Hello,

We supply analytical and process laboratories and need a refrigerated bath circulator for the bench. It heats or cools a small bath of liquid, holds it at a set temperature and pumps it through two hoses to an instrument beside it. We expect to sell 2,000 a year as a middle-priced product.

The bath must hold at least 4 L of water, glycol mix or silicone oil, and take a flask 100 mm across and 140 mm tall under its lid. We need −5 to 130 °C, steady within 0.05 K, with 180 W of cooling at 20 °C. Water should go from 20 to 80 °C within 20 minutes. With the hoses shut we want at least 0.3 bar, but never more than 0.5 bar, because some jackets are glass. Short open hoses should carry 10 L/min. Our hoses have a bore of 11 to 12 mm.

The place on the bench is 230 mm wide, 420 mm deep and 600 mm high. Hose connections and handles count; hoses and cord don't. The empty unit may weigh 20 kg. People will move it full, so each handle must bear the whole filled weight. It must empty in 5 minutes without tipping.

It runs from an ordinary 115 V, 60 Hz, 15 A outlet (NEMA 5-15). Heating must stop if the level falls or the bath overheats, even when the controls fail. No opening may let a 12 mm test finger in. Laboratories are dusty, so staff must be able to clean the cooling air path at the bench with a screwdriver.

Our works does machining, welding, sheet metal and assembly. Regular suppliers cover castings, forgings, plastics, rubber, extrusions, tube work, printed parts, electronics and refrigeration components.

Regards,
Product manager, laboratory equipment

**Design reasoning**

## What 230 mm and 15 A leave us

Two limits shape the unit: the width of its place and the current of its outlet.

- **Heating.** 4.5 L of water from 20 to 80 °C takes 4.5 × 4.19 × 60 = 1,130 kJ. A 1,300 W heater gives that in 14.5 minutes, before losses and the metal's own heat.
- **Current.** Heater 11.3 A, compressor and fan 2.3 A, pump 1.1 A: 14.7 A with everything on.
- **Lifting.** 18 kg plus 4.5 L of water weighs 22.5 × 9.81 = 221 N. Each grip is designed for 250 N, only 1.1 times that. IEC 61010-1 asks for four times, 4 × 221 = 884 N, so grips, screws and deck rim must be worked out for 900 N.
- **Pressure.** The refrigerant's high side is designed for 18 bar, the bath's pump for 0.4 bar.

## Stacking cold, bath and controls

The tank is 132 × 244 mm inside and 166 mm deep. Its front 114 mm stays open for the flask. A bridge plate covers the other 130 mm and carries pump, heater and sensors. The refrigeration unit stands below, and the control head stands on the bridge, up to 524 mm.

| Choice | Taken | Alternative and why it loses |
|---|---|---|
| Source of cold | Hermetic compressor, 130 W | Thermoelectric modules: at a coefficient of about 0.5, 180 W of cooling takes 360 W and leaves 540 W to reject |
| Place of the compressor | Under the tank | Beside it: 132 + 116 = 248 mm, over 230. Behind it: tank 244, foam 26, compressor 116 and two handles of 28 make 442 mm, over 420 |
| Pump | In the bath, on a long shaft from a dry motor | Outside the tank: needs a shaft seal or magnetic drive for oil at 130 °C, and its leaks reach the cabinet |
| Tank | Deep drawn in one piece | Folded and welded box: four upright seams, each a place for leaks and dirt |

## Getting heat out through a narrow cabinet

A 120 mm fan draws room air through the front slots and a condenser of 41 fins and six passes. At half its free flow of 185 m³/h the air takes 31 W/K, so 310 W warms it by 10 K. It leaves through the side and back slots.

The evaporator is an 8 mm stainless coil in the bath, wholly under the bridge, so a flask lowered straight in misses it. The compressor rocks on rubber mounts, so its suction and discharge tubes run in long loops. Drier and capillary are tied to the base.

The capillary is the compromise. A bore of 0.6 mm would pass about 0.6 g/s, to suit the compressor with a cold bath. At roughly 150 J/g that is 90 W. A warm bath needs twice the flow for 180 W, and a higher condensing pressure can't supply all of it: flow grows about with the root of the pressure, so doubling it would take 9 bar, where R134a condenses at about 35 °C, to 36, and the high side is designed for 18. The capillary's bore is therefore 0.8 mm: flow goes about with the bore to the power of 2.5, so that passes 2.05 times as much, for some 185 W. The pump's shaft puts up to 18 W into the bath, which leaves 167 W, so the capillary must be shortened to give some 200 W. With a cold bath it passes more than the compressor moves, so a test at −5 °C must show that no liquid runs back to the compressor; otherwise the suction line needs an accumulator.

## A pump without a shaft seal

The 52 mm impeller turns at 3,300 rpm, so its rim moves at 9.0 m/s and ½ρv² = 0.40 bar. That lies between the brief's two limits, but near the motor's synchronous 3,600 rpm a glycol mix of 1.07 kg/L would reach 0.51 bar, so the impeller must shrink to about 50 mm. The 6 mm shaft hangs from the motor through a rigid coupling. A PEEK bush guides its lower end, and what leaks there stays in the tank. The free span of 132 mm has its first bending frequency above 600 Hz, even with both ends taken as hinged; the shaft turns at 55 Hz.

A slot in the casing sends a jet through the heater's coil and along the tank wall, also with the hoses shut. The hose nipples have a 9 mm bore: 10 L/min runs at 2.6 m/s, a velocity head of 0.03 bar. A 4 mm plate under the bridge ties motor, pump and pipes together.

## Stopping the heat when the controls fail

The float switch and a separate limit probe are meant to act on a safety relay without the processor; the program shows their wiring, but not the boards' circuits. The float comes to rest with its underside at 290 mm above the bench; the heater's coil ends at 288 mm, so with the relay in place heating stops before the coil is bare. The limit probe sits in a pocket on the heater's top turn. Over its whole length the sheath's load is 1,300 W / 347 cm² = 3.7 W/cm². The ends above the liquid must stay unheated, so the rest carries a little over 4 W/cm², which puts it about 60 K above stirred oil: 190 °C in a bath of 130 °C. The silicone oils allowed must be chosen for that film temperature.

## Handles that push on the deck

Each grip lies directly under the deck's turned-down rim. A 900 N pull acts 12 mm out from the panel and the rim bears 19.5 mm out, so the rim takes about 554 N. The remaining 346 N goes to the screws: three at the front, 115 N each, and four at the back.

The rim's share acts 22 mm outside the end frame and bends the frame's top flange with 12 N·m. Alone, that flange of 166 × 1.5 mm would reach about 200 MPa, where DX51D may yield. How much of this the deck takes over has to be worked out, and the flange stiffened if that isn't enough.

## Pieces and how they are made

At 2,000 a year, moulds and one set of drawing tools pay; dedicated press tools for every panel don't.

| Pieces | Material | Process and what it asks |
|---|---|---|
| Base, end frames, shroud | Galvanised steel DX51D | Laser and bend; bend reliefs, clinch nuts for threads |
| Outer panels | Steel DC01, 1 mm | Punch and bend, powder coat; one slot size per panel |
| Hood | Steel DC01, 1 mm | Pressed, because its U is too deep for a brake |
| Deck, bridge, cover, chassis | Stainless 304 | Laser cut, deck and chassis also bent; hardened clinch fasteners |
| Tank | Stainless 304, 1 mm | Three draws, two anneals; 40 mm corners, 12 mm at the floor, holes last |
| Insulation | Rigid foam | Moulded in three pieces that go on round fitted pipes |
| Pump casing, impeller, pedestal | PPS-GF40 | Injection moulding; draft, even walls |
| Bezel; knob and motor fan | PC-ABS V0; PA6-GF30 | Injection moulding |
| Bath pipes, evaporator; refrigerant lines | Stainless 304; copper | Tube bending, then welding or brazing |
| Shaft, posts, coupling; spindle, bonnet | Stainless 304; brass C360 | Turning; thread reliefs |
| Grips | Aluminium 6063-T6 | Sawn extrusion, drilled |

Compressor, fan, pump motor, heater, probes, float switch, drier, mains switch, cord and fasteners are bought.

## Order of assembly

1. Put feet, compressor, condenser and tied liquid line on the base, then the front frame.
2. Weld tank, deck, drain and evaporator. Glue on the front foam and add the back frame.
3. Lower the bath on, braze its two tails, then test, evacuate and charge the circuit.
4. Fit the back panel, and slide the foam halves in from the sides.
5. Build the head on its bridge, lower it into the tank and screw it down.
6. Add the other panels, drain spindle, cord, bezel and hood. Test earth, insulation and cut-outs.

## Check against the brief

| Target | Verdict |
|---|---|
| 230 × 420 × 600 mm | Met: 207 over the hose nipples, 375 over the grips, 524 high |
| 20 kg empty | Met: about 18 kg |
| 4 L; flask 100 × 140 mm | Met: 4.5 L; 114 mm clear, 157 mm under the lid's tongues; silicone oil grows by about a tenth up to 130 °C, so the manual must limit it to 4 L cold |
| −5 to 130 °C, 0.05 K | To be tested, the cold end with the shortened 0.8 mm capillary; the program's own range is wider, −10 to 150 °C |
| 180 W at 20 °C | Missed by the sum: the 0.8 mm capillary should give about 185 W, less 18 W for the pump, where 0.6 mm would give about 90 W; to be tested once shortened; the compressor is estimated at 220 W |
| 20 to 80 °C in 20 min | To be tested with the 1,200 W heater; 15.7 min plus losses |
| 0.3 to 0.5 bar; 10 L/min | Missed by the sum in glycol: up to 0.51 bar with the drawn impeller, about 0.4 bar in water; to be tested with the smaller one |
| Hose of 11 to 12 mm bore | Met: 12.5 mm olives; the plain 12 mm drain nozzle needs a hose clamp, which has still to be added to the box |
| Each handle bears the filled weight | Missed at four times the weight: the design load is 250 N, and the deck's ends and the frames' flanges have still to be worked out for 900 N and tested |
| Empty in 5 min | To be tested; the 6 mm seat passes about 24 mL/s, so some 3 min, without tipping, as the drain leaves from the tank's floor |
| 15 A outlet | Missed: heater and pump alone take 12.4 A, where the NEC allows one plug-in appliance 12 A on a 15 A circuit, so the heater must drop to about 1,200 W; 14.7 A with everything on leaves 2%, which the heater's tolerance or a 120 V supply can use up, so it also relies on the firmware's limit below |
| Independent heat cut-out | Missed so far: the sensors and their wiring are there, but the power board must get a relay in series with the heater's triac, and its circuit and its place on the board have still to be worked out; then to be tested by lowering the level and by overheating |
| 12 mm finger | Met: slots are 4.5 mm, vents 5 mm and the window in the pedestal's back 10 mm high; at 13.5 mm the window would have a third more area, but let the fingertip in by about 7 mm, as far as a plastic wall |
| Cleaning at the bench | Met once the unit is pulled forward: the front panel's two screws sit in its sides, where a 230 mm place leaves no room for a screwdriver |
| Water, glycol, silicone oil | To be tested at 130 °C on PPS, PEEK and FKM |
| Middle price | Not costed; parts, tools and hours have still to be priced |

Known trade-offs:

- The firmware, not in the program, must cut the heater to 70% while the compressor runs, which brings the average current down to 11.3 A.
- Deck and cover are bare steel and get hot with the bath; only the cover's handle is plastic. Both carry the hot-surface symbol, as is usual on laboratory baths, on a yellow label 8 mm high; the deck's rim and the grips, which hands hold, have to be measured with the bath at 130 °C and insulated if they get too hot.
- The limit must be set about 20 K above the set point in oil, because the heater runs hotter there than in water.
- The heater's triac is estimated to reach up to 117 °C at its junction, where 125 °C is allowed, so its cooling needs an early test and, if that fails, a larger heat sink.

The model below doesn't yet have the grips for 900 N, the relay or the smaller impeller. All three hold up its release, because they keep people from harm. The 1,200 W heater and the shorter capillary are still missing too.

design.py (build123d, millimetres) builds the pieces and their assembly, and ends with product, the parts list, where each made piece names the folder of its shop programs. Its other words: bodies: what moves as one, the first standing still; joins: how the copies of a body hold; joints: a tree, each at 0 in the pose drawn; holds_by: the pair that keeps a setting, or hand, or load; loose: taken away before the rest moves; stops: copies that meet at the end of a range; order: each copy with the way it comes from, and how far; show: about six seconds of the product at work; along: threaded on before the wire is fixed; beside: lies by the product; in_place: wound, tied or threaded where it sits; yearly: how many are made in a year; spec: the ratings, loads, sizes and flows of such a product; harnesses: wires and cables with their ends, holds and runs, cut to length; fills: oil, gas, sand, potting or vacuum in a vessel, not drawn. Part 1 of 3:

FILE: design.py
"""Refrigerated bath circulator: 4.5 L, 115 V. The back faces -y, the hose nipples -x."""
from math import acos, atan2, cos, degrees, hypot, radians, sin, sqrt, tan

from build123d import *


# Sheet and fasteners
T, T2 = 1, 1.5  # panels; base, frames, bridge and cover
M3_CLEAR, M4_CLEAR, M3_CLINCH, M4_CLINCH = 3.4, 4.5, 4.2, 5.4
PITCH, TAP_DEPTH = {3: 0.5, 4: 0.7}, 6.5

# Cabinet
HALF_W, HALF_D, FOOT_H, FLANGE = 89, 160, 6, 20
BOTTOM, FLOOR, PANEL_TOP = FOOT_H - T, FOOT_H + T2, 349
SEAM_Y, JOGGLE_Z, JOGGLE = 134, 339, 2
FRAME_X, FRAME_Y = HALF_W - T - JOGGLE, HALF_D - 2 * T
SLOT_H, SLOT_PITCH, SLOT_Z, SLOT_ROWS = 4.5, 12, 28.5, 12
END_SLOT, END_COLUMN = 40, 46
SIDE_SLOT, SIDE_COLUMN, SIDE_SLOT_Y, SIDE_SKEW = 50, 55, -19, 1
BACK_SCREWS = [(-77, 164), (77, 164)]
DIMPLE_Y, DIMPLE_Z, DIMPLE_D = 147, 305, 9
FEET = [(x, y) for x in (-74, 74) for y in (-124, 124)]
SIDE_FOOT, SIDE_SCREWS = 110, [(x, y) for x in (-77, 77) for y in (-100, 100)]
END_SCREW_Y, FRAME_SCREW_X = 147, 38
PIP_D, PIP_H = 4, 1.3  # hooks the front panel's foot into the base
BASE_EARTH = (68, 20)

# Deck, grips, bridge and cover
DECK_W, DECK_D, DECK_Z, RIM = 180, 360, 356, 10
DECK_STUDS = [(x, y) for y in (-169, 169) for x in (-60, 60)]
GRIP = [(0, 0), (21.5, 0), (25.5, -13), (28, -27.5), (23, -27.5), (16.5, -7), (12, -3.5), (0, -13)]  # out from the panel, down from the rim
GRIP_FACE = [(22.2, -4), (24.9, -13), (27, -24.5)]  # lies sunk between two lips
GRIP_L, CAP_T, GRIP_PEGS, PEG_D, PEG_L = 170, 4, [(3.8, -4.6), (19, -4.6)], 3, 5
FRONT_GRIP, BACK_GRIP, GRIP_SCREW_Z, GRIP_THREAD = (-60, 0, 60), (-72, -45, 45, 72), -4, 7
PLATE_W, BRIDGE_BACK, BRIDGE_FRONT, COVER_FRONT = 166, -167, 34, 169
BRIDGE_Z = DECK_Z + T2
BRIDGE_SCREWS = [(x, y) for x in (-77.5, 77.5) for y in (-150, -50, 28)]
BOW_Y, BOW_SPAN, BOW_H, BOW_D, BOW_R = 98, 64, 30, 8, 10

# Tank and drain
TANK_W, TANK_L, TANK_Y, TANK_FLOOR = 132, 244, 26, 189
TANK_CORNER, PUNCH_R, DIE_R, TANK_LAP = 40, 12, 4, 2
MOUTH = DIE_R + T  # the deck's opening lies this far outside the tank's wall
FOAM_X, FOAM_BACK, FOAM_FRONT, FOAM_LOW = 84, -116, 156, 168
FOAM_SEAM, FOAM_TOP = FRAME_Y - FLANGE - 1, DECK_Z - RIM - 1  # the halves slide in behind the front frame and under the deck's rim
VALVE_Y, VALVE_Z, VALVE_D, VALVE_L, VALVE_LIFT = T - HALF_D, 176, 20, 52, 3
VALVE_THREAD, VALVE_PITCH, VALVE_BORE, SEAT_D, SEAT_Z, VALVE_SOCKET = 12, 1, 10, 6, -42, 5
BONNET_D, BONNET_H, BONNET_L, SPANNER_HOLES, SPANNER_D = 22, 2, 6, [(-8.5, 0), (8.5, 0)], 2.5
PORT_Z, PORT_R, PORT_D = SEAT_Z + 4, 7, 7  # the side port that takes the nozzle
STEM_D, STEM_L, STEM_FLAT, STEM_FLAT_L, SHOULDER_Z = 8, 12, 1.5, 9, -BONNET_L - VALVE_LIFT
GROOVE_D, GROOVE_Z, GROOVE_W = 7.6, -31.5, 2  # squeezes the O-ring 7.5 x 1.5 by a fifth
DRAIN_OPEN = 360 * VALVE_LIFT / VALVE_PITCH
KNOB_D, KNOB_H, KNOB_Z = 26, 13, 4
NOZZLE_Z, NOZZLE_Y, DRAIN_Y = 148, -185, -76

# Refrigeration
BIG_TUBE, SMALL_TUBE, TUBE_WALL, TUBE_R = 8, 6.35, 0.8, 12.5
SOCKET_D, LAP = 6.5, 6  # the big tube's ends are sized to take the small one, with a gap for the braze
CAPILLARY_D, CAPILLARY_WALL = 2, 0.6  # the bore of 0.8 passes about 1.2 g/s, for 180 W with a warm bath
POT_W, POT_L, POT_Y, POT_TOP, STUB_Y, STUB_Z, BUFFER_H = 116, 150, -42, 140, 5, 90, 15
BUFFERS = [(x, POT_Y + y) for x in (-35, 35) for y in (-85, 85)]
MOUTH_X, LANE_X = 62, 78  # the compressor's mouths, and the lanes beside it
DISCHARGE_LOOP, SUCTION_LOOP = -80, -70  # the lines loop back to here, so that the compressor can rock
HAIRPIN_X, BEND_X = 66, 82  # the condenser's mouths stand 15 off the shroud, for the torch
FAN_X, FAN_Y, FAN_Z, FAN_S, FAN_T, FAN_BORE, FAN_HOLES = 9, 94, 87.5, 120, 38, 115, 105
SHROUD_W, SHROUD_LIP, SHROUD_SCREWS = 120, 20, [(FAN_X - 35, 85), (FAN_X + 35, 85)]
SHROUD_MOUTH = FRAME_Y - T2 - 0.7  # at the front frame, so that the fan draws room air
FIN_W, FIN_H, FIN_T, FIN_PITCH, FINS, FIN_Y = 34, 150, 0.2, 2.8, 41, 120
PASSES = [FAN_Z + 2 * TUBE_R * (k - 2.5) for k in range(6)]
DRIER_X, DRIER_Y, DRIER_D, DRIER_L = -63.5, -9, 16, 80
HANK_Y, HANK_HALF, HANK_R, HANK_TURNS, HANK_PITCH = -76, 40, 12, 7, 2.4  # as wound; the ties draw the turns together
TIE_SEAT, TIE_HOLE, TIE_W, TIE_T = 3, 4.8, 3.6, 1
DRIER_TIES, HANK_TIES = [(DRIER_X, 15), (DRIER_X, 49)], [(DRIER_X, HANK_Y - 20), (DRIER_X, HANK_Y + 20)]
DRIER_Z, HANK_Z, HANK_W = FLOOR + TIE_SEAT + DRIER_D / 2, FLOOR + TIE_SEAT + CAPILLARY_D / 2, HANK_PITCH * (HANK_TURNS - 1)
COIL_IN, COIL_OUT, COIL_Z, COIL_HALF, COIL_R, TAIL_Z = -2, 18, 206, 48, 16, 172  # the whole coil lies under the bridge

# Head
HEAD_X, HEAD_W, HEAD_BACK, HEAD_FRONT, HEAD_Z = 13.5, 115, -110, -1, 364
LEFT, RIGHT = HEAD_X - HEAD_W / 2, HEAD_X + HEAD_W / 2
HOOD_LOW, HOOD_TOP, HOOD_LIP, HOOD_TUCK, RAIL_TOP = 378, 521, 6, 2, 434
HOOD_SCREWS = [(-97, 381.5), (-15, 381.5)]
VENT_Z, VENT_PITCH, VENT_H = 418, 8, 5
VENTS = [(14, 66)] * 3 + [(-39, 66)] * 3 + [(14, 59.5)] * 6
BOX_X, BOX_W, BOX_D, BOX_TOP, PEDESTAL_WALL = 10.5, 85, 10, 390, 2.5
CHASSIS_SCREWS = [(HEAD_X + x, y) for x in (-50, 50) for y in (-64, -11)]
RAIL_FOOT, HOOK = (-78, -6), (20, 50)  # from and to
EARTH_STUDS, BRIDGE_EARTH = [(-82, 385), (-33, 385)], (33, -80)
DUCT, DUCT_D, DUCT_BORE = (60.5, -99.5), 15, 12  # takes the cooling lead and its plug down past the tank
BEZEL_W, BEZEL_WALL = 123, 2.2
BEZEL_RIM, BEZEL_FACE = [(0, 375), (-18, 524)], [(25, 375), (16.5, 450), (2, 524)]
BEZEL_SCREWS = [(HEAD_X + x, z) for x in (-49, 49) for z in (387, 427)]
SWITCH, DISPLAY, TRIMMER = (38, 18, 413), (HEAD_X, 5, 487), (HEAD_X + 38, 468)
KEYS, KEY_D, KEY_RIM, TACT_H = [(HEAD_X + x, 455) for x in (-20, 0, 20)], 12, 15, 17
CONTROL_AT, CONTROL_SIZE, CONTROL_HOLES = (HEAD_X, -3, 475), (100, 78), [(-20, -34), (20, -34), (-44, 21), (44, 21)]
POWER_AT, POWER_SIZE, POWER_HOLES = (RIGHT - 8, -25, 394), (82, 122), [(5, 5), (74, 5), (5, 117), (38, 117)]
BOARD_T, TRANSFORMER, MAINS_PLUG, SINK_AT, SINK_L, SINK_SCREWS = 1.6, (62, 97), (46, 57), (60, 43), 50, [(15, -16), (15, 16)]
SINK_H, SINK_D, SINK_BASE, SINK_FOOT, SINK_FIN, SINK_PITCH, SINK_BOSS = 45, 22, 5, 5, 1.5, 5.5, (12, 41)
TRIAC_HOLE, TRIAC_LEG, TRIAC_PITCH, TRIAC_TAB = 19, 3, 5.475, 1.5  # TO-218
BAFFLE_Z, BAFFLE_T, BAFFLE_ARMS = POWER_AT[2] + SINK_AT[1] + SINK_L / 2, 2, [(LEFT + 8, -102), (LEFT + 8, -21)]
CORD_X, CORD_Z, CORD_D = 35, 402.5, 9.2
BUSH_HOLE, BUSH_FLATS = 15.9, 14.3
PLUG_AT, PLUG_LEAN, PLUG_BODY, PLUG_RELIEF = (133, -200, 224), 35, 40, 20
CORD_LOOPS = [(69, -215, 258), (17, -200, 193), (-36, -195, 258), (16, -197, 307), (58, -204, 260), (24, -203, 206), (-25, -210, 264), (25, -211, 329),
              (78, -199, 258), (10, -188, 188), (-54, -190, 258), (18, -202, 317), (66, -186, 258), (14, -176, 200), (-46, -179, 256), (22, -196, 327)]

# Pump, heater and sensors
PIPE_D, PIPE_X, FLOW_Y, RETURN_Y, PIPE_R, PIPE_END, NIPPLE_Z = 12, -56.5, -60, -26, 36, -96, 395
SLEEVE_D, SLEEVE_GRIP, PIPE_PLATE_T, PIPE_SCREWS = 22, 0.97, 4, [(PIPE_X + 2, FLOW_Y - 15.5), (PIPE_X + 2, RETURN_Y + 15.5)]
PUMP_X, PUMP_Y, PUMP_Z, CHAMBER_R, CHAMBER_H, PUMP_WALL, SOCKET_H = -5, -50, 207, 29, 14, 2, 10
JET_W, JET_H = 3.5, 7  # the bath's outlet
POST_R, POST_D, LUG_T, POST_THREAD = 36, 8, 3, 9
OUTLET_OFF, OUTLET_REACH = CHAMBER_R - PIPE_D / 2, hypot(PIPE_X - PUMP_X, FLOW_Y - PUMP_Y)
OUTLET = (-sqrt(OUTLET_REACH**2 - OUTLET_OFF**2), OUTLET_OFF)  # the channel leaves the chamber on a tangent
PUMP_TURN = degrees(atan2(FLOW_Y - PUMP_Y, PIPE_X - PUMP_X) - acos(OUTLET_OFF / OUTLET_REACH)) + 270
WHEEL_D, WHEEL_H, HUB_H, VANES, WHEEL_Z = 52, 10, 7, 6, PUMP_Z + 12
SHAFT_BORE, SHAFT_D, SHAFT_FLAT, FLAT_L, SHAFT_JOINT = 6, 5.98, 2.5, 7, 370
GUIDE_D, GUIDE_L, GUIDE_BORE = 8, 7, 6.1  # the shaft's lower bearing, wetted by the bath
SHAFT_L, POST_L = SHAFT_JOINT - WHEEL_Z + HUB_H, DECK_Z - PIPE_PLATE_T - PUMP_Z - LUG_T
COUPLING_D, COUPLING_L, PILLAR_D, PILLAR_L, MOTOR_HOLES, MOTOR_T = 16, 18, 11, 35, 48, 44
MOTOR_FAN_Z, MOTOR_FAN_R, MOTOR_FAN_HUB, MOTOR_FAN_H, MOTOR_FAN_WALL, BLADES = 450, 29, 12, 10, 1.6, 6
MOTOR_Z = BRIDGE_Z + PILLAR_L
PILLARS = [(PUMP_X + s * MOTOR_HOLES / 2, PUMP_Y) for s in (-1, 1)]
HEATER_LEGS, PROBES, FLOAT, FLOAT_Z = [(43, -64), (38, -40)], [(-10, -16), (40, -16)], (15, -16), 290
HEATER_X, HEATER_Z, HEATER_TURNS = 57, 200, 10  # 4 W/cm2
PROBE_D, PROBE_L, LIMIT_L, POCKET_H = 4, 105, 80, 8  # the limit probe ends in a pocket on the heater's top turn

# Tube runs: corners, bend radius, diameter, wall
X, Y, Z = Vector(1, 0, 0), Vector(0, 1, 0), Vector(0, 0, 1)
UP, DOWN = (Align.CENTER, Align.CENTER, Align.MIN), (Align.CENTER, Align.CENTER, Align.MAX)


def coil(plane, half, r, rise, bends):
    """Corners of an oval coil that rises at each half turn."""
    width = sqrt(4 * r * r - rise * rise)
    return [plane.from_local_coords((half * (-1) ** k, width * ((k + j) % 2), rise * (k + j))) for k in range(bends) for j in (0, 1)]


COIL = coil(Plane((0, COIL_IN, COIL_Z)), COIL_HALF, COIL_R, 6, 11)[:-1]
COIL_TOP = COIL[-1].Z + sqrt(4 * COIL_R**2 - (COIL_OUT - COIL_IN) ** 2)  # a steep last half turn ends over the coil's middle
IN_X, SOCKET_X, CROSS_Z = MOUTH_X - LAP, LAP - HAIRPIN_X, TAIL_Z - 20
HAIRPIN = ([(-HAIRPIN_X, 0, 0), (BEND_X, 0, 0), (BEND_X, 0, 2 * TUBE_R), (-HAIRPIN_X, 0, 2 * TUBE_R)], TUBE_R, BIG_TUBE, TUBE_WALL)
COPPER = (TUBE_R, SMALL_TUBE, TUBE_WALL)
RETURN_BEND = ([(SOCKET_X, 0, 0), (-BEND_X, 0, 0), (-BEND_X, 0, 2 * TUBE_R), (SOCKET_X, 0, 2 * TUBE_R)], *COPPER)
DISCHARGE = ([(-IN_X, STUB_Y, STUB_Z), (-LANE_X, STUB_Y, STUB_Z), (-LANE_X, DISCHARGE_LOOP, 60), (-LANE_X, DISCHARGE_LOOP, PASSES[-1]),
              (-BEND_X, FIN_Y, PASSES[-1]), (SOCKET_X, FIN_Y, PASSES[-1])], *COPPER)
LIQUID = ([(SOCKET_X, FIN_Y, PASSES[0]), (-99, FIN_Y, PASSES[0]), (DRIER_X, 85, DRIER_Z), (DRIER_X, DRIER_Y + DRIER_L - LAP, DRIER_Z)], *COPPER)
SUCTION = ([(IN_X, STUB_Y, STUB_Z), (LANE_X, STUB_Y, STUB_Z), (LANE_X, SUCTION_LOOP, STUB_Z), (LANE_X, SUCTION_LOOP, CROSS_Z),
            (LANE_X, COIL_OUT, CROSS_Z), (0, COIL_OUT, CROSS_Z), (0, COIL_OUT, TAIL_Z + LAP)], *COPPER)
HANK = coil(Plane((DRIER_X + HANK_W / 2, HANK_Y, HANK_Z), -Y, -X), HANK_HALF, HANK_R, HANK_PITCH / 2, 2 * HANK_TURNS - 1)
CAPILLARY = ([(DRIER_X, DRIER_Y + 8, DRIER_Z), (DRIER_X, DRIER_Y - 9, DRIER_Z), (HANK[0].X, DRIER_Y - 23, HANK_Z), *HANK,
              (HANK[-1].X, -60, HANK[-1].Z), (-68, -15, 130), (0, COIL_IN, TAIL_Z - 12), (0, COIL_IN, TAIL_Z + 12)],
             HANK_R, CAPILLARY_D, CAPILLARY_WALL)  # its free end rings at 91 Hz, clear of the compressor's 58
EVAPORATOR = ([(0, COIL_IN, TAIL_Z), (0, COIL_IN, COIL_Z), *COIL, (COIL_HALF, COIL_OUT, COIL_TOP), (0, COIL_OUT, COIL_TOP), (0, COIL_OUT, TAIL_Z)],
              COIL_R, BIG_TUBE, TUBE_WALL)
DRAIN_PIPE = ([(0, DRAIN_Y, TANK_FLOOR), (0, DRAIN_Y, VALVE_Z), (0, VALVE_Y + VALVE_L - VALVE_SOCKET, VALVE_Z)], 12, BIG_TUBE, TUBE_WALL)
NOZZLE = ([(0, VALVE_Y - PORT_Z, VALVE_Z - PORT_R), (0, VALVE_Y - PORT_Z, NOZZLE_Z), (0, NOZZLE_Y, NOZZLE_Z)], 18, PIPE_D, 1)  # tube 12 x 1 for the drain hose
SPOUT = [(PIPE_X, 0, NIPPLE_Z), (PIPE_END, 0, NIPPLE_Z)]
FLOW_PIPE = ([(PIPE_X, 0, PUMP_Z + CHAMBER_H + PUMP_WALL + 1), *SPOUT], PIPE_R, PIPE_D, 1)
RETURN_PIPE = ([(PIPE_X, 0, 270), *SPOUT], PIPE_R, PIPE_D, 1)
BOW = ([(-BOW_SPAN / 2, 0, 0), (-BOW_SPAN / 2, 0, BOW_H), (BOW_SPAN / 2, 0, BOW_H), (BOW_SPAN / 2, 0, 0)], BOW_R, BOW_D, 0)

# Turned outlines: radius, z
NIPPLE_BORE = 9
NIPPLE = [(6, 0), (6, 3), (6.25, 4), (6.25, 10.5), (5.4, 13), (5.4, 14), (6.25, 16), (6.25, 18.5), (5.3, 21)]  # olive 12.5 for hose of 11 to 12 bore
SPINDLE = [(2, SEAT_Z - 1), (3.5, SEAT_Z + 0.5), (3.5, -33.5), (4.6, -33.5), (4.95, -33), (4.95, -22), (5.4, -22), (6, -21.4),
           (6, SHOULDER_Z - 0.6), (5.4, SHOULDER_Z), (STEM_D / 2, SHOULDER_Z), (STEM_D / 2, STEM_L - 0.4), (STEM_D / 2 - 0.4, STEM_L)]
BONNET = [(5.4, -BONNET_L), (6, 0.6 - BONNET_L), (6, T), (BONNET_D / 2, T), (BONNET_D / 2, T + BONNET_H)]
BONNET_BORE, RELIEF_D, LEAD_IN = STEM_D + 0.3, 10.6, 1
REDUCER, REDUCER_BORE = [(BIG_TUBE / 2, -2), (BIG_TUBE / 2, 0), (SMALL_TUBE / 2, 0), (SMALL_TUBE / 2, 5.5), (2.7, 6)], 2.1
FLOOR_BUSH = [(6, -8), (6, 0), (5.2, 0), (5.2, T)]
GUIDE_BUSH = [(GUIDE_D / 2 - 0.3, -GUIDE_L), (GUIDE_D / 2 + 0.02, 0.8 - GUIDE_L), (GUIDE_D / 2 + 0.02, 0), (5.5, 0), (5.5, 1.5)]
VAPOUR_RING = [(7, 0), (7, 2.5)]
VALVE_HOLES = [(VALVE_THREAD, 23), (VALVE_THREAD - VALVE_PITCH, 25), (VALVE_BORE, -SEAT_Z), (SEAT_D, VALVE_L)]  # diameter, depth


def at(point, way=Z, x_dir=None):
    """A place whose z points along way."""
    return Plane(origin=point, x_dir=x_dir, z_dir=way).location


def front_plane(y):
    """A sketch plane that faces the user: its x is the product's -x."""
    return Plane((0, y, 0), -X, Y)


def route(corners, r):
    """Straights through the corners, joined by bends."""
    corners = [Vector(p) for p in corners]
    here = corners[0]
    with BuildLine() as path:
        for a, b, c in zip(corners, corners[1:], corners[2:]):
            u, v = (b - a).normalized(), (c - b).normalized()
            back = r * tan(radians(u.get_angle(v)) / 2)
            if (b - u * back - here).length > 0.001:
                Line(here, b - u * back)
            here = b + v * back
            TangentArc(b - u * back, here, tangent=u)
        Line(here, corners[-1])
    return path.wire()


def tube(corners, r, d, wall):
    with BuildPart() as bent:
        with BuildSketch(at(corners[0], Vector(corners[1]) - Vector(corners[0]))):
            Circle(d / 2)
            if wall:
                Circle(d / 2 - wall, mode=Mode.SUBTRACT)
        sweep(path=route(corners, r))
    return bent.part


def socketed(corners, *sizes):
    """A big tube with a socket in each end."""
    with BuildPart() as sized:
        add(tube(corners, *sizes))
        with Locations(*[at(end, Vector(inward) - Vector(end)) for end, inward in (corners[:2], corners[:-3:-1])]):
            Cylinder(SOCKET_D / 2, LAP, align=UP, mode=Mode.SUBTRACT)
    return sized.part


def fold(plane, middle, t, start, end):
    """Sheet folded along a middle line with an inner radius of t, from start to end along the plane's normal."""
    with BuildPart() as sheet:
        with BuildSketch(plane.offset(start)):
            trace(route(middle, 1.5 * t), t)
        extrude(amount=end - start, dir=plane.z_dir)
    return sheet.part


def block(xs, ys, zs):
    """A box between two values on each axis."""
    return Solid.make_box(*(abs(b - a) for a, b in (xs, ys, zs)), Plane((min(xs), min(ys), min(zs))))


def pins(plane, points, d, depth=None):
    """Cylinders on a plane, to cut holes with: to a depth, or right through."""
    with BuildPart() as cutters:
        with BuildSketch(plane), Locations(*points):
            Circle(d / 2)
        extrude(amount=depth or 600, both=not depth)
    return cutters.part


def tapped(plane, points, d, depth):
    """Blind threads along the plane's normal, with the drill's hole three pitches deeper."""
    return pins(plane, points, d, depth) + pins(plane, points, d - PITCH[d], depth + 3 * PITCH[d])


def turned(outline, bore=0):
    with BuildPart() as piece:
        with BuildSketch(Plane.XZ):
            Polygon((bore / 2, outline[0][1]), *outline, (bore / 2, outline[-1][1]), align=None)
        revolve()
    return piece.part


def bar(d, low, high, edge=0.4):
    """The outline of a round bar with chamfered ends."""
    return [(d / 2 - edge, low), (d / 2, low + edge), (d / 2, high - edge), (d / 2 - edge, high)]


# ---- Cabinet

FRAME_FEET = [(x, y) for y in (-END_SCREW_Y, END_SCREW_Y) for x in (-FRAME_SCREW_X, FRAME_SCREW_X)]
FRONT_GRIP_HOLES, BACK_GRIP_HOLES = ([(x, DECK_Z - RIM + GRIP_SCREW_Z) for x in row] for row in (FRONT_GRIP, BACK_GRIP))


def make_base():
    x, z = HALF_W - T - 0.5 - T2 / 2, FOOT_H + T2 / 2
    with BuildPart() as base:
        add(fold(Plane.XZ, [(-x, 16), (-x, z), (x, z), (x, 16)], T2, -130, 130))
        add(block((1.5 * T2 - x, x - 1.5 * T2), (1 - FRAME_Y, FRAME_Y - 1), (FOOT_H, FLOOR)))
        add(pins(Plane.XY, FRAME_FEET + [(0, -END_SCREW_Y)] + BUFFERS + SHROUD_SCREWS, M4_CLEAR), mode=Mode.SUBTRACT)
        add(pins(Plane.XY, [(0, END_SCREW_Y)], PIP_D + 2 * PIP_H + 0.4), mode=Mode.SUBTRACT)
        add(pins(Plane.XY, DRIER_TIES + HANK_TIES, TIE_HOLE), mode=Mode.SUBTRACT)
        add(pins(Plane.XY, FEET + SIDE_SCREWS, M4_CLINCH), mode=Mode.SUBTRACT)
        add(pins(Plane.XY, [BASE_EARTH], 4), mode=Mode.SUBTRACT)
    return base.part


def make_end_frame():  # carries the deck on the base
    x, y, low, top = FRAME_X - T2 / 2, FRAME_Y - T2 / 2, FLOOR + T2 / 2, DECK_Z - T - T2 / 2
    with BuildPart() as frame:
        add(fold(Plane.YZ, [(FRAME_Y - FLANGE, low), (y, low), (y, top), (DECK_D / 2 - 3, top)], T2, 3 - FRAME_X, FRAME_X - 3))
        add(fold(Plane.XY, [(-x, FRAME_Y - FLANGE), (-x, y), (x, y), (x, FRAME_Y - FLANGE)], T2, low + 5, top - 5))
        with BuildSketch(Plane.XZ):
            with Locations((0, 89)):
                RectangleRounded(136, 138, 3)  # air
            with Locations((0, VALVE_Z)):
                RectangleRounded(28, 44, 3)  # drain
        extrude(amount=-HALF_D, mode=Mode.SUBTRACT)
        add(pins(Plane.XZ, BACK_SCREWS, M4_CLINCH), mode=Mode.SUBTRACT)
        add(pins(Plane.XZ, FRONT_GRIP_HOLES, 7), mode=Mode.SUBTRACT)
        add(pins(Plane.XZ, BACK_GRIP_HOLES, M3_CLEAR), mode=Mode.SUBTRACT)
        add(pins(Plane.YZ, [(DIMPLE_Y, DIMPLE_Z)], M4_CLINCH), mode=Mode.SUBTRACT)
        add(pins(Plane.XY, [(u, END_SCREW_Y) for u in (-FRAME_SCREW_X, 0, FRAME_SCREW_X)], M4_CLINCH), mode=Mode.SUBTRACT)
        add(pins(Plane.XY, DECK_STUDS, 5), mode=Mode.SUBTRACT)
    return frame.part


def joggle(side):
    """Middle line of a panel's top edge, which steps in under the deck's rim."""
    x = HALF_W - T / 2
    return [(side * x, JOGGLE_Z), (side * (x - JOGGLE), JOGGLE_Z + 6), (side * (x - JOGGLE), PANEL_TOP)]


def side_panel(side):
    x, inner, low, back, front = side * (HALF_W - T / 2), side * (HALF_W - FLANGE), BOTTOM + T / 2, 1.5 * T - HALF_D, SEAM_Y - T
    with BuildPart() as panel:
        add(fold(Plane.XZ, [(x, BOTTOM), *joggle(side)], T, 1.5 * T - front, -back - 1.5 * T))
        add(block((x - T, x + T), (-SIDE_FOOT - 2, SIDE_FOOT + 2), (0, BOTTOM + 3)), mode=Mode.SUBTRACT)  # bend reliefs
        add(fold(Plane.XZ, [(inner, low), (x, low), (x, 20)], T, -SIDE_FOOT, SIDE_FOOT))
        add(fold(Plane.XY, [(inner, back), (x, back), (x, 0)], T, 9, JOGGLE_Z - 3))
        add(fold(Plane.XY, [(x, 0), (x, front), (x - side * 7, front)], T, 20, 320))
        with BuildSketch(Plane.YZ):
            with Locations(*[(SIDE_SLOT_Y - SIDE_SKEW * k, SLOT_Z + SLOT_PITCH * k) for k in range(SLOT_ROWS)]), GridLocations(SIDE_COLUMN, 0, 3, 1):
                Rectangle(SIDE_SLOT, SLOT_H)
        extrude(amount=side * HALF_W, mode=Mode.SUBTRACT)
        add(pins(Plane.XZ, BACK_SCREWS, 5), mode=Mode.SUBTRACT)
        add(pins(Plane.XY, SIDE_SCREWS, M4_CLEAR), mode=Mode.SUBTRACT)
    return panel.part


def make_left_panel():
    return side_panel(-1)


def make_right_panel():  # mirrors the left one
    return side_panel(1)


def end_panel(end, half, rows):
    """A front or back face with its foot flange, three columns of slots and the holes for the grip."""
    y, low, foot = end * (HALF_D - T / 2), BOTTOM + T / 2, HALF_W - FLANGE - 2
    with BuildPart() as panel:
        add(block((-half, half), (y - T / 2, y + T / 2), (BOTTOM, DECK_Z - RIM - 0.3)))
        add(block((-foot - 2, foot + 2), (y - T, y + T), (0, BOTTOM + 3)), mode=Mode.SUBTRACT)  # bend reliefs
        add(fold(Plane.YZ, [(end * (HALF_D - FLANGE - 2), low), (y, low), (y, 20)], T, -foot, foot))
        with BuildSketch(Plane.XZ):
            with Locations(*[(END_COLUMN * (i - 1), SLOT_Z + SLOT_PITCH * k) for i, count in enumerate(rows) for k in range(count)]):
                Rectangle(END_SLOT, SLOT_H)
        extrude(amount=-end * HALF_D, mode=Mode.SUBTRACT)
        add(pins(Plane.XZ, FRONT_GRIP_HOLES if end > 0 else BACK_GRIP_HOLES, M3_CLEAR), mode=Mode.SUBTRACT)
        for x in (-FRAME_SCREW_X, FRAME_SCREW_X):  # notches pass the frame's screws
            add(block((x - 5, x + 5), (0, end * (END_SCREW_Y + 5)), (0, FOOT_H)), mode=Mode.SUBTRACT)
    return panel.part


def make_back_panel():
    with BuildPart() as panel:
        add(end_panel(-1, HALF_W - T, (11, 9, 11)))
        add(pins(Plane.XZ, BACK_SCREWS, M4_CLEAR), mode=Mode.SUBTRACT)
        add(pins(Plane.XY, [(0, -END_SCREW_Y)], M4_CLEAR), mode=Mode.SUBTRACT)
        add(pins(Plane.XZ, [(0, VALVE_Z), (0, NOZZLE_Z)], PIPE_D + 3), mode=Mode.SUBTRACT)
    return panel.part


def make_grip_strip():  # fills the gap between back panel and frame where the grip's screws clamp them
    with BuildPart() as strip:
        Box(GRIP_L - 14, 8, T, align=UP)
        add(pins(Plane.XY, [(x, 0) for x in BACK_GRIP], M3_CLEAR), mode=Mode.SUBTRACT)
    return strip.part


def front_blank():
    x, y = HALF_W - T / 2, HALF_D - T / 2
    with BuildPart() as panel:
        add(end_panel(1, HALF_W - 2 * T, [SLOT_ROWS - 1] * 3))  # slots
        for side in (-1, 1):
            add(fold(Plane.XY, [(side * x, SEAM_Y + 0.5), (side * x, y), (side * (x - 5), y)], T, BOTTOM, JOGGLE_Z - 5))
            add(fold(Plane.XZ, [(side * x, DIMPLE_Z), *joggle(side)], T, 2.5 * T - HALF_D, -SEAM_Y - 0.5))
        add(pins(Plane.YZ, [(DIMPLE_Y, DIMPLE_Z)], M4_CLEAR), mode=Mode.SUBTRACT)
    return panel.part


def make_front_panel():
    with BuildPart() as panel:
        add(front_blank())
        for x, mode in ((HALF_W - T, Mode.ADD), (HALF_W, Mode.SUBTRACT)):  # dimples that sink the screws
            with Locations(*[at((s * x, DIMPLE_Y, DIMPLE_Z), X * -s) for s in (-1, 1)]):
                Cone(DIMPLE_D / 2 + JOGGLE, DIMPLE_D / 2, JOGGLE, align=UP, mode=mode)
        for z, mode in ((FOOT_H, Mode.ADD), (BOTTOM, Mode.SUBTRACT)):
            with Locations((0, END_SCREW_Y, z)):
                Cone(PIP_D / 2 + PIP_H, PIP_D / 2, PIP_H, align=UP, mode=mode)
        add(pins(Plane.YZ, [(DIMPLE_Y, DIMPLE_Z)], M4_CLEAR), mode=Mode.SUBTRACT)
    return panel.part


def tank_plan(grow):
    with BuildSketch() as plan, Locations((0, TANK_Y)):
        RectangleRounded(TANK_W + 2 * grow, TANK_L + 2 * grow, TANK_CORNER + grow)
    return plan.sketch


def make_deck():
    x, y, z, low = (DECK_W - T) / 2, (DECK_D - T) / 2, DECK_Z - T / 2, DECK_Z - RIM
    with BuildPart() as deck:
        add(fold(Plane.XZ, [(-x, low), (-x, z), (x, z), (x, low)], T, 2 * T - y, y - 2 * T))
        add(fold(Plane.YZ, [(-y, low), (-y, z), (y, z), (y, low)], T, 2 * T - x, x - 2 * T))
        for s in (-1, 1):  # the rims run on to close the corners
            add(block((s * x - T / 2, s * x + T / 2), (0.8 - y, y - 0.8), (low, DECK_Z - 3)))
            add(block((-DECK_W / 2, DECK_W / 2), (s * y - T / 2, s * y + T / 2), (low, DECK_Z - 3)))
        extrude(tank_plan(MOUTH), DECK_Z, mode=Mode.SUBTRACT)
        add(pins(Plane.XY, BRIDGE_SCREWS, M4_CLINCH), mode=Mode.SUBTRACT)
        add(pins(Plane.XY, DECK_STUDS, 4), mode=Mode.SUBTRACT)
        add(pins(Plane.XY, [DUCT], DUCT_D + 0.6), mode=Mode.SUBTRACT)
    return deck.part


def grip_section():
    with BuildSketch() as section:
        Polygon(*GRIP[::-1], align=None)
        fillet(section.vertices().filter_by(lambda v: v.X > 0), 2)
        with BuildLine():
            ThreePointArc(*GRIP_FACE)
            Polyline(GRIP_FACE[-1], (30, GRIP_FACE[-1][1]), (30, GRIP_FACE[0][1]), GRIP_FACE[0])
        make_face(mode=Mode.SUBTRACT)
    return section.sketch


def make_grip():
    with BuildPart() as grip:
        with BuildSketch(Plane.YZ):
            add(grip_section())
        extrude(amount=GRIP_L / 2, both=True)
        for s in (-1, 1):
            add(pins(Plane.YZ.offset(s * GRIP_L / 2), GRIP_PEGS, PEG_D, -s * (PEG_L + 1)), mode=Mode.SUBTRACT)
        add(tapped(front_plane(0), [(x, GRIP_SCREW_Z) for x in FRONT_GRIP + BACK_GRIP], 3, GRIP_THREAD), mode=Mode.SUBTRACT)
    return grip.part


def grip_cap(side):
    with BuildPart() as cap:
        with BuildSketch(Plane.YZ):
            add(grip_section())
            offset(amount=-0.1)
        extrude(amount=side * CAP_T, taper=1)
        with Locations(*[at((0, y, z), X * -side) for y, z in GRIP_PEGS]):
            Cylinder(PEG_D / 2 - 0.1, PEG_L, align=UP)
    return cap.part


def make_left_cap():
    return grip_cap(-1)


def make_right_cap():
    return grip_cap(1)


def label(w, h):
    with BuildPart() as sticker:
        with BuildSketch():
            RectangleRounded(w, h, 1)
        extrude(amount=0.1)
    return sticker.part


def make_rating_label():
    return label(62, 120)


def make_head_label():
    return label(44, 22)


def make_flow_label():
    return label(51, 48)


def make_hot_label():  # bears the hot-surface symbol; as high as the deck's front edge allows
    return label(8, 8)


def make_test_label():
    with BuildPart() as sticker:
        Cylinder(6.5, 0.1, align=UP)
    return sticker.part


# ---- Bath

def tank_form(grow):
    """The shape inside the tank (grow 0) or inside its outer skin (grow T), with a slab over the flange."""
    with BuildPart() as form:
        with BuildSketch(Plane.XY.offset(TANK_FLOOR - grow)):
            add(tank_plan(grow))
        extrude(amount=DECK_Z - TANK_FLOOR)
        fillet(form.edges().group_by(Axis.Z)[0], PUNCH_R + grow)
        with BuildSketch(Plane.XY.offset(DECK_Z - T - grow)):
            add(tank_plan(MOUTH + TANK_LAP))
        extrude(amount=10 + grow)
        fillet(form.faces().filter_by(Axis.Z).sort_by(Axis.Z)[1].inner_wires()[0].edges(), MOUTH - grow)
    return form.part


TAILS = [(0, COIL_IN), (0, COIL_OUT)]
TANK_HOLES = [([(0, DRAIN_Y)], BIG_TUBE + 0.1), (TAILS, 2 * FLOOR_BUSH[-1][0] + 0.1)]


def make_tank():
    with BuildPart() as tank:
        add(tank_form(T))
        add(tank_form(0), mode=Mode.SUBTRACT)
        for points, d in TANK_HOLES:
            add(pins(Plane.XY, points, d), mode=Mode.SUBTRACT)
    return tank.part


def make_floor_bush():  # carries a tail of the evaporator through the tank's floor
    return turned(FLOOR_BUSH, BIG_TUBE + 0.1)


def foam_block(side):
    """The outside of a half (side -1 or 1), or of the cap on the tank's front (0)."""
    with BuildPart() as foam:
        add(block((-FOAM_X, FOAM_X), (FOAM_BACK, FOAM_FRONT), (FOAM_LOW, FOAM_TOP)))
        for end, r in ((0, FOAM_X - 1), (-1, 50)):
            fillet(foam.edges().filter_by(Axis.Z).group_by(Axis.Y)[end], r)
        split(bisect_by=front_plane(FOAM_SEAM), keep=Keep.BOTTOM if side else Keep.TOP)
        if side:
            split(bisect_by=Plane((0, 0, 0), z_dir=X * side))
    return foam.part


def insulation(side):
    with BuildPart() as foam:
        add(foam_block(side))
        add(tank_form(T), mode=Mode.SUBTRACT)
        add(pins(Plane.XY, TAILS, 2 * FLOOR_BUSH[0][0] + 2), mode=Mode.SUBTRACT)
        add(tube(*DRAIN_PIPE[:2], BIG_TUBE + 2, 0), mode=Mode.SUBTRACT)
        add(pins(front_plane(VALVE_Y), [(0, VALVE_Z)], VALVE_D + 2, VALVE_L + 2), mode=Mode.SUBTRACT)
    return foam.part


def make_left_insulation():
    return insulation(-1)


def make_right_insulation():
    return insulation(1)


def make_front_insulation():
    return insulation(0)


BOW_FEET = [(s * BOW_SPAN / 2, BOW_Y) for s in (-1, 1)]


def make_cover():
    with BuildPart() as cover:
        add(block((-PLATE_W / 2, PLATE_W / 2), (BRIDGE_FRONT + 1, COVER_FRONT), (0, T2)))
        fillet(cover.edges().filter_by(Axis.Z), 3)
        add(pins(Plane.XY, BOW_FEET, M4_CLEAR), mode=Mode.SUBTRACT)
    return cover.part


def make_cover_liner():  # its four sloping tongues lead the cover into the opening
    x, back, front, lead, low = TANK_W / 2 + T, BRIDGE_FRONT + T2, TANK_Y + TANK_L / 2 + T, 4.5, -10
    with BuildPart() as liner:
        add(fold(Plane.XZ, [(lead - x, low), (-x, -T / 2), (x, -T / 2), (x - lead, low)], T, -BOW_Y - 8, -back - 12))
        add(fold(Plane.YZ, [(back + lead, low), (back, -T / 2), (front, -T / 2), (front - lead, low)], T, -24, 24))
        add(pins(Plane.XY, BOW_FEET, M4_CLEAR), mode=Mode.SUBTRACT)
    return liner.part


def make_drain_pipe():
    return tube(*DRAIN_PIPE)


def make_drain_nozzle():
    return tube(*NOZZLE)


def make_valve_body():
    with BuildPart() as body:
        add(turned(bar(VALVE_D, -VALVE_L, 0)))
        for d, depth in VALVE_HOLES:
            Hole(d / 2, depth)
        with Locations((0, 0, -VALVE_HOLES[1][1])):
            Cone(VALVE_BORE / 2, VALVE_BORE / 2 + 0.5, LEAD_IN, align=DOWN, mode=Mode.SUBTRACT)  # leads the O-ring in
        with Locations((0, 0, -VALVE_L)):
            Hole(BIG_TUBE / 2 + 0.05, VALVE_SOCKET)
        with Locations(at((0, -VALVE_D / 2, PORT_Z), -Y)):
            Hole(PIPE_D / 2 + 0.05, VALVE_D / 2 - PORT_R)
        with Locations(at((0, -PORT_R, PORT_Z), -Y)):
            CounterSinkHole(PORT_D / 2, PIPE_D / 2 + 0.05, PORT_R, 118)
    return body.part


def make_valve_spindle():
    with BuildPart() as spindle:
        add(turned(SPINDLE))
        add(turned([(VALVE_BORE, GROOVE_Z), (VALVE_BORE, GROOVE_Z + GROOVE_W)], GROOVE_D), mode=Mode.SUBTRACT)
        add(block((-5, 5), (STEM_D / 2 - STEM_FLAT, 5), (STEM_L - STEM_FLAT_L, STEM_L)), mode=Mode.SUBTRACT)
        add(tapped(Plane(at((0, 0, STEM_L), -Z)), [(0, 0)], 3, TAP_DEPTH), mode=Mode.SUBTRACT)
    return spindle.part


def make_bonnet():  # stops the opening spindle and clamps the valve to the back panel
    with BuildPart() as bonnet:
        add(turned(BONNET, BONNET_BORE))
        add(turned([(VALVE_THREAD, T - GROOVE_W), (VALVE_THREAD, T)], RELIEF_D), mode=Mode.SUBTRACT)
        add(pins(Plane.XY, SPANNER_HOLES, SPANNER_D), mode=Mode.SUBTRACT)
    return bonnet.part


def d_bore(d, flat):
    with BuildSketch() as bore:
        Circle(d / 2)
        split(bisect_by=Plane.XZ.offset(-flat))
    return bore.sketch


def make_drain_knob():
    wall, seat = 2, STEM_L - KNOB_Z
    with BuildPart() as knob:
        Cone(KNOB_D / 2, KNOB_D / 2 - 0.3, KNOB_H, align=UP)
        fillet(knob.edges().sort_by(Axis.Z)[-1], 1.5)
        with BuildSketch(Plane.XZ) as hollow:
            Polygon((6, 0), (KNOB_D / 2 - wall, 0), (KNOB_D / 2 - wall - 0.3, KNOB_H - wall), (6.2, KNOB_H - wall), align=None)
            fillet(hollow.vertices().group_by(Axis.Y)[-1], 0.6)
        revolve(mode=Mode.SUBTRACT)
        extrude(d_bore(STEM_D + 0.25, STEM_D / 2 - STEM_FLAT + 0.12), seat, taper=0.5, mode=Mode.SUBTRACT)
        with Locations((0, 0, KNOB_H)):
            CounterBoreHole(M3_CLEAR / 2, 3.2, KNOB_H - seat - wall)
    return knob.part


# ---- Refrigeration

FAN_SCREWS = [(FAN_X + i * FAN_HOLES / 2, FAN_Z + k * FAN_HOLES / 2) for i in (-1, 1) for k in (-1, 1)]


def make_shroud():
    a, b, y, low = FAN_X - (SHROUD_W - T) / 2, FAN_X + (SHROUD_W - T) / 2, FAN_Y + T / 2, FLOOR + T / 2
    with BuildPart() as shroud:
        add(fold(Plane.XY, [(a - SHROUD_LIP, SHROUD_MOUTH - T / 2), (a, SHROUD_MOUTH - T / 2), (a, y), (b, y), (b, SHROUD_MOUTH)], T, 13, FOAM_LOW - 1))
        add(fold(Plane.YZ, [(FAN_Y - 17, low), (y, low), (y, 20)], T, a + 1.5 * T, b - 1.5 * T))
        add(pins(Plane.XZ, [(FAN_X, FAN_Z)], FAN_BORE - 5), mode=Mode.SUBTRACT)
        add(pins(Plane.XZ, FAN_SCREWS, M4_CLINCH), mode=Mode.SUBTRACT)
        add(pins(Plane.XY, SHROUD_SCREWS, M4_CLINCH), mode=Mode.SUBTRACT)
        add(pins(Plane.YZ, [(FIN_Y, z) for z in PASSES], BIG_TUBE + 0.1), mode=Mode.SUBTRACT)
    return shroud.part


FIN_HOLES = [(0, z - FAN_Z) for z in PASSES]


def make_fin_pack():  # a stack of collared fins, drawn as one piece
    with BuildPart() as pack:
        with Locations(*[(0, 0, FIN_PITCH * k) for k in range(FINS)]):
            Box(FIN_W, FIN_H, FIN_T, align=UP)
        add(pins(Plane.XY, FIN_HOLES, BIG_TUBE + 2 * FIN_T, FIN_PITCH * (FINS - 1)))  # collars
        add(pins(Plane.XY, FIN_HOLES, BIG_TUBE), mode=Mode.SUBTRACT)
    return pack.part


def make_hairpin():
    return socketed(*HAIRPIN)


def make_return_bend():
    return tube(*RETURN_BEND)


def make_discharge_tube():
    return tube(*DISCHARGE)


def make_liquid_tube():
    return tube(*LIQUID)


def make_capillary():
    return tube(*CAPILLARY)


def make_reducer():
    return turned(REDUCER, REDUCER_BORE)


def make_evaporator():
    return socketed(*EVAPORATOR)


def make_suction_tube():
    return tube(*SUCTION)


# ---- Bridge and pump

PUMP = Location((PUMP_X, PUMP_Y, PUMP_Z), (0, 0, PUMP_TURN))
LUGS = [(0, -POST_R), (0, POST_R)]
POSTS = [tuple((PUMP * Pos(*p)).position)[:2] for p in LUGS]
PIPES = [(PIPE_X, FLOW_Y), (PIPE_X, RETURN_Y)]


def make_bridge():
    with BuildPart() as bridge:
        add(block((-PLATE_W / 2, PLATE_W / 2), (BRIDGE_BACK, BRIDGE_FRONT), (0, T2)))
        fillet(bridge.edges().filter_by(Axis.Z), 3)
        for points, d in ((BRIDGE_SCREWS + PIPE_SCREWS + PILLARS + POSTS, M4_CLEAR), (CHASSIS_SCREWS, M3_CLINCH), (PIPES, PIPE_D + 0.5),
                          (HEATER_LEGS, 10.5), (PROBES + [FLOAT, (PUMP_X, PUMP_Y)], 8.5), ([DUCT], DUCT_D + 5.5), ([BRIDGE_EARTH], 4)):
            add(pins(Plane.XY, points, d), mode=Mode.SUBTRACT)
    return bridge.part


def pipe_plate_blank():
    with BuildPart() as plate:
        with BuildSketch():
            with Locations((PIPE_SCREWS[0][0], (FLOW_Y + RETURN_Y) / 2)):
                SlotCenterToCenter(RETURN_Y - FLOW_Y, 21.5, rotation=90)
                SlotCenterToCenter(PIPE_SCREWS[1][1] - PIPE_SCREWS[0][1], 10, rotation=90)
            with Locations((PUMP_X - 10, PUMP_Y)):
                RectangleRounded(84, 69, 10)
        extrude(amount=-PIPE_PLATE_T)
        for points, d in (([PROBES[0], FLOAT], 16), ([CHASSIS_SCREWS[0], (PUMP_X, PUMP_Y)], 8.5), (PIPES, PIPE_D + 0.2), (PILLARS + POSTS, M4_CLEAR)):
            add(pins(Plane.XY, points, d), mode=Mode.SUBTRACT)
    return plate.part


def make_pipe_plate():  # stiffens the bridge, and ties motor, pump and pipes together
    with BuildPart() as plate:
        add(pipe_plate_blank())
        add(pins(Plane.XY, PIPE_SCREWS, 4), mode=Mode.SUBTRACT)
    return plate.part


def make_flow_pipe():
    return tube(*FLOW_PIPE)


def make_return_pipe():
    return tube(*RETURN_PIPE)


def make_nipple():
    return turned(NIPPLE, NIPPLE_BORE)


def spacer(d, length):
    with BuildPart() as post:
        add(turned(bar(d, 0, length)))
        for face in (Plane.XY, Plane(at((0, 0, length), -Z))):
            add(tapped(face, [(0, 0)], 4, POST_THREAD), mode=Mode.SUBTRACT)
    return post.part


def make_pump_post():
    return spacer(POST_D, POST_L)


def make_pillar():  # with the pipe plate, keeps the motor's rocking above 70 Hz
    return spacer(PILLAR_D, PILLAR_L)


def volute(grow, lugs=False):
    with BuildSketch() as plan:
        Circle(CHAMBER_R + grow)
        with Locations((OUTLET[0] / 2, OUTLET[1])):
            Rectangle(-OUTLET[0], PIPE_D + 2 * grow - 2)
        with Locations(OUTLET):
            Circle(PIPE_D / 2 + grow - 1)
        if lugs:
            SlotCenterToCenter(2 * POST_R, 11, rotation=90)
            with Locations(*LUGS):
                Circle(M4_CLEAR / 2, mode=Mode.SUBTRACT)
    return plan.sketch


def bath_outlet():
    """A slot on the chamber's tangent: its jet passes through the heater's coil and runs on along the tank's wall."""
    with BuildPart() as slot:
        with BuildSketch(), Locations((CHAMBER_R - 9, -OUTLET_OFF)):
            Rectangle(16, JET_W)
        extrude(amount=JET_H, taper=1)
    return slot.part


def make_pump_casing(seat=GUIDE_D):
    top = CHAMBER_H + PUMP_WALL
    with BuildPart() as casing:
        extrude(volute(PUMP_WALL + 0.8), top, taper=1)
        extrude(volute(PUMP_WALL, lugs=True), LUG_T)
        with Locations((*OUTLET, top)):
            Cone(PIPE_D / 2 + 1.5, PIPE_D / 2 + 1.4, SOCKET_H, align=UP)
            Cone(PIPE_D / 2 + 0.1, PIPE_D / 2 + 0.2, SOCKET_H, align=UP, mode=Mode.SUBTRACT)  # the pipe slips in; what leaks stays in the tank
            Hole(PIPE_D / 2 - 1, PUMP_WALL)
        with Locations((0, 0, top)):
            Cone(GUIDE_D / 2 + 2.1, GUIDE_D / 2 + 2, GUIDE_L - PUMP_WALL, align=UP)
        extrude(volute(0.5), CHAMBER_H, taper=1, mode=Mode.SUBTRACT)
        add(bath_outlet(), mode=Mode.SUBTRACT)
        Hole(seat / 2)
    return casing.part


def make_guide_bush():  # also centres the casing on the shaft before its screws are tightened
    return turned(GUIDE_BUSH, GUIDE_BORE)


def make_vapour_ring():  # floats on the shaft, captive under the coupling, and shuts the bridge's hole
    return turned(VAPOUR_RING, GUIDE_BORE)


def make_pump_lid():
    with BuildPart() as lid:
        extrude(volute(PUMP_WALL + 0.8, lugs=True), -T2)
        Hole(10)  # inlet
    return lid.part


def make_impeller():
    with BuildPart() as wheel:
        Cylinder(WHEEL_D / 2, 2, align=UP)
        Cone(5.2, 5, HUB_H, align=UP)
        fillet(wheel.edges(Select.NEW).sort_by(Axis.Z)[-1], 0.8)
        with BuildSketch(Plane.XY.offset(2)), PolarLocations(WHEEL_D / 2 - 8.2, VANES):
            Rectangle(16, 1.8)
        extrude(amount=WHEEL_H - 2, taper=1)
        extrude(d_bore(SHAFT_BORE + 0.05, SHAFT_FLAT + 0.03), HUB_H, mode=Mode.SUBTRACT)
    return wheel.part


def fan_blades(under=False):
    """The motor fan's pitched blades, or the room under them."""
    low, high, t = 0.5, MOTOR_FAN_H - 0.5, MOTOR_FAN_WALL
    with BuildPart() as blade:
        for r, w in ((MOTOR_FAN_HUB - 2, 4.2), (MOTOR_FAN_R, 11)):
            with BuildSketch(Plane.YZ.offset(r)):
                Polygon(*zip((-w, w, w, -w), (-1, -1, high - t / 2, low + t / 2) if under else (low, high - t, high, low + t)), align=None)
        loft(ruled=True)
        with BuildSketch(Plane.XZ), Locations(((MOTOR_FAN_HUB + MOTOR_FAN_R - t) / 2, MOTOR_FAN_H / 2)):
            Trapezoid(MOTOR_FAN_R - MOTOR_FAN_HUB - 0.7 * under, MOTOR_FAN_H, 89)
        revolve(mode=Mode.INTERSECT)
    return [place * blade.part for place in PolarLocations(0, BLADES)]


def make_motor_fan():  # blows down over the motor; its rim shrouds the blades
    with BuildPart() as fan:
        for r in (MOTOR_FAN_R, MOTOR_FAN_HUB):
            Cone(r, r - 0.2, MOTOR_FAN_H, align=UP)
            Cone(r - MOTOR_FAN_WALL, r - MOTOR_FAN_WALL + 0.2, MOTOR_FAN_H, align=UP, mode=Mode.SUBTRACT)
        Cylinder(MOTOR_FAN_HUB - 1, MOTOR_FAN_WALL, align=UP)
        Cone(4.8, 4.7, HUB_H, align=UP)
        add(fan_blades(under=True), mode=Mode.SUBTRACT)  # hub and rim are drafted the other way there
        add(fan_blades())
        extrude(d_bore(SHAFT_BORE + 0.05, SHAFT_FLAT + 0.03), HUB_H, mode=Mode.SUBTRACT)
    return fan.part


def make_pump_shaft():
    with BuildPart() as shaft:
        Cylinder(SHAFT_D / 2, SHAFT_L, align=UP)
        for span in ((0, HUB_H), (SHAFT_L - FLAT_L, SHAFT_L)):
            add(block((-3, 3), (SHAFT_FLAT, 3), span), mode=Mode.SUBTRACT)
        add(tapped(Plane.XY, [(0, 0)], 3, TAP_DEPTH), mode=Mode.SUBTRACT)
    return shaft.part

def make_coupling():
    with BuildPart() as coupling:
        add(turned(bar(COUPLING_D, -COUPLING_L / 2, COUPLING_L / 2), SHAFT_BORE))
        add(pins(Plane.XZ, [(0, -COUPLING_L / 4), (0, COUPLING_L / 4)], 4, -COUPLING_D), mode=Mode.SUBTRACT)
    return coupling.part


# ---- Head

def pedestal_form(wall):
    """The pedestal's outside, or the room under it."""
    with BuildPart() as form:
        for x, w, d, top in ((HEAD_X, HEAD_W, HEAD_FRONT - HEAD_BACK, HEAD_Z), (BOX_X, BOX_W, BOX_D, BOX_TOP)):
            with BuildSketch(Plane.XY.offset(BRIDGE_Z)), Locations((x, HEAD_BACK + d / 2)):
                Rectangle(w - 2 * wall, d - 2 * wall)
            extrude(amount=top - wall - BRIDGE_Z, taper=1)
        fillet(form.edges().filter_by(Axis.Y).group_by(Axis.Z)[-1], PEDESTAL_WALL + 0.6 - wall)
    return form.part


def pedestal_window():
    with BuildPart() as window:
        with BuildSketch(Plane.XZ.offset(-HEAD_BACK - PEDESTAL_WALL - 1)), Locations((BOX_X, 374)):
            Rectangle(73, 10)  # too low for a 12 mm finger
        extrude(amount=40, taper=-1)
    return window.part


def make_pedestal():
    with BuildPart() as pedestal:
        add(pedestal_form(0))
        add(pedestal_form(PEDESTAL_WALL), mode=Mode.SUBTRACT)
        with BuildSketch(Plane.XY.offset(BOX_TOP - 1)), Locations((-15, HEAD_BACK + BOX_D / 2), (18, HEAD_BACK + BOX_D / 2)):
            Rectangle(2.2, BOX_D - 3)  # ribs behind the window
        extrude(amount=HEAD_Z - BOX_TOP, taper=0.6)
        add(pedestal_window(), mode=Mode.SUBTRACT)
        with BuildSketch(Plane.XY.offset(HEAD_Z)), Locations((HEAD_X, HEAD_FRONT - 2)):
            Rectangle(HEAD_W - 4, 2.2)  # keeps fingers and steam from under the bezel
        extrude(amount=BEZEL_RIM[0][1] - HEAD_Z, taper=1)
        with Locations(*[(x, y, BRIDGE_Z) for x, y in CHASSIS_SCREWS]):
            Cone(3.9, 4, 5, align=UP)
        with Locations((*DUCT, HEAD_Z)):
            Cone(DUCT_D / 2 - 0.1, DUCT_D / 2 + 0.1, 13, align=DOWN)
            Cone(DUCT_D / 2 + 1.8, DUCT_D / 2 + 1.9, HEAD_Z - BRIDGE_Z, align=DOWN)  # presses the duct's seal on the deck
            Cone(DUCT_BORE / 2 + 0.1, DUCT_BORE / 2 - 0.1, 13, align=DOWN, mode=Mode.SUBTRACT)
        add(pins(Plane.XY, CHASSIS_SCREWS, M3_CLEAR), mode=Mode.SUBTRACT)
        add(pins(Plane.XY, PILLARS, PILLAR_D + 2), mode=Mode.SUBTRACT)
        with BuildSketch(Plane.XY.offset(HEAD_Z)), Locations((BRIDGE_EARTH[0] + 7, BRIDGE_EARTH[1])):
            SlotCenterToCenter(14, 18)  # for the bridge's earth wire
        extrude(amount=-PEDESTAL_WALL, mode=Mode.SUBTRACT)
        add(pins(Plane.XY, HEATER_LEGS + PROBES + [FLOAT, (PUMP_X, PUMP_Y)], 20), mode=Mode.SUBTRACT)
    return pedestal.part


POWER = at(POWER_AT, -X, -Y)
CONTROL = at(CONTROL_AT, -Y, X)
POWER_POSTS = [(POWER_AT[1] - u, POWER_AT[2] + v) for u, v in POWER_HOLES]
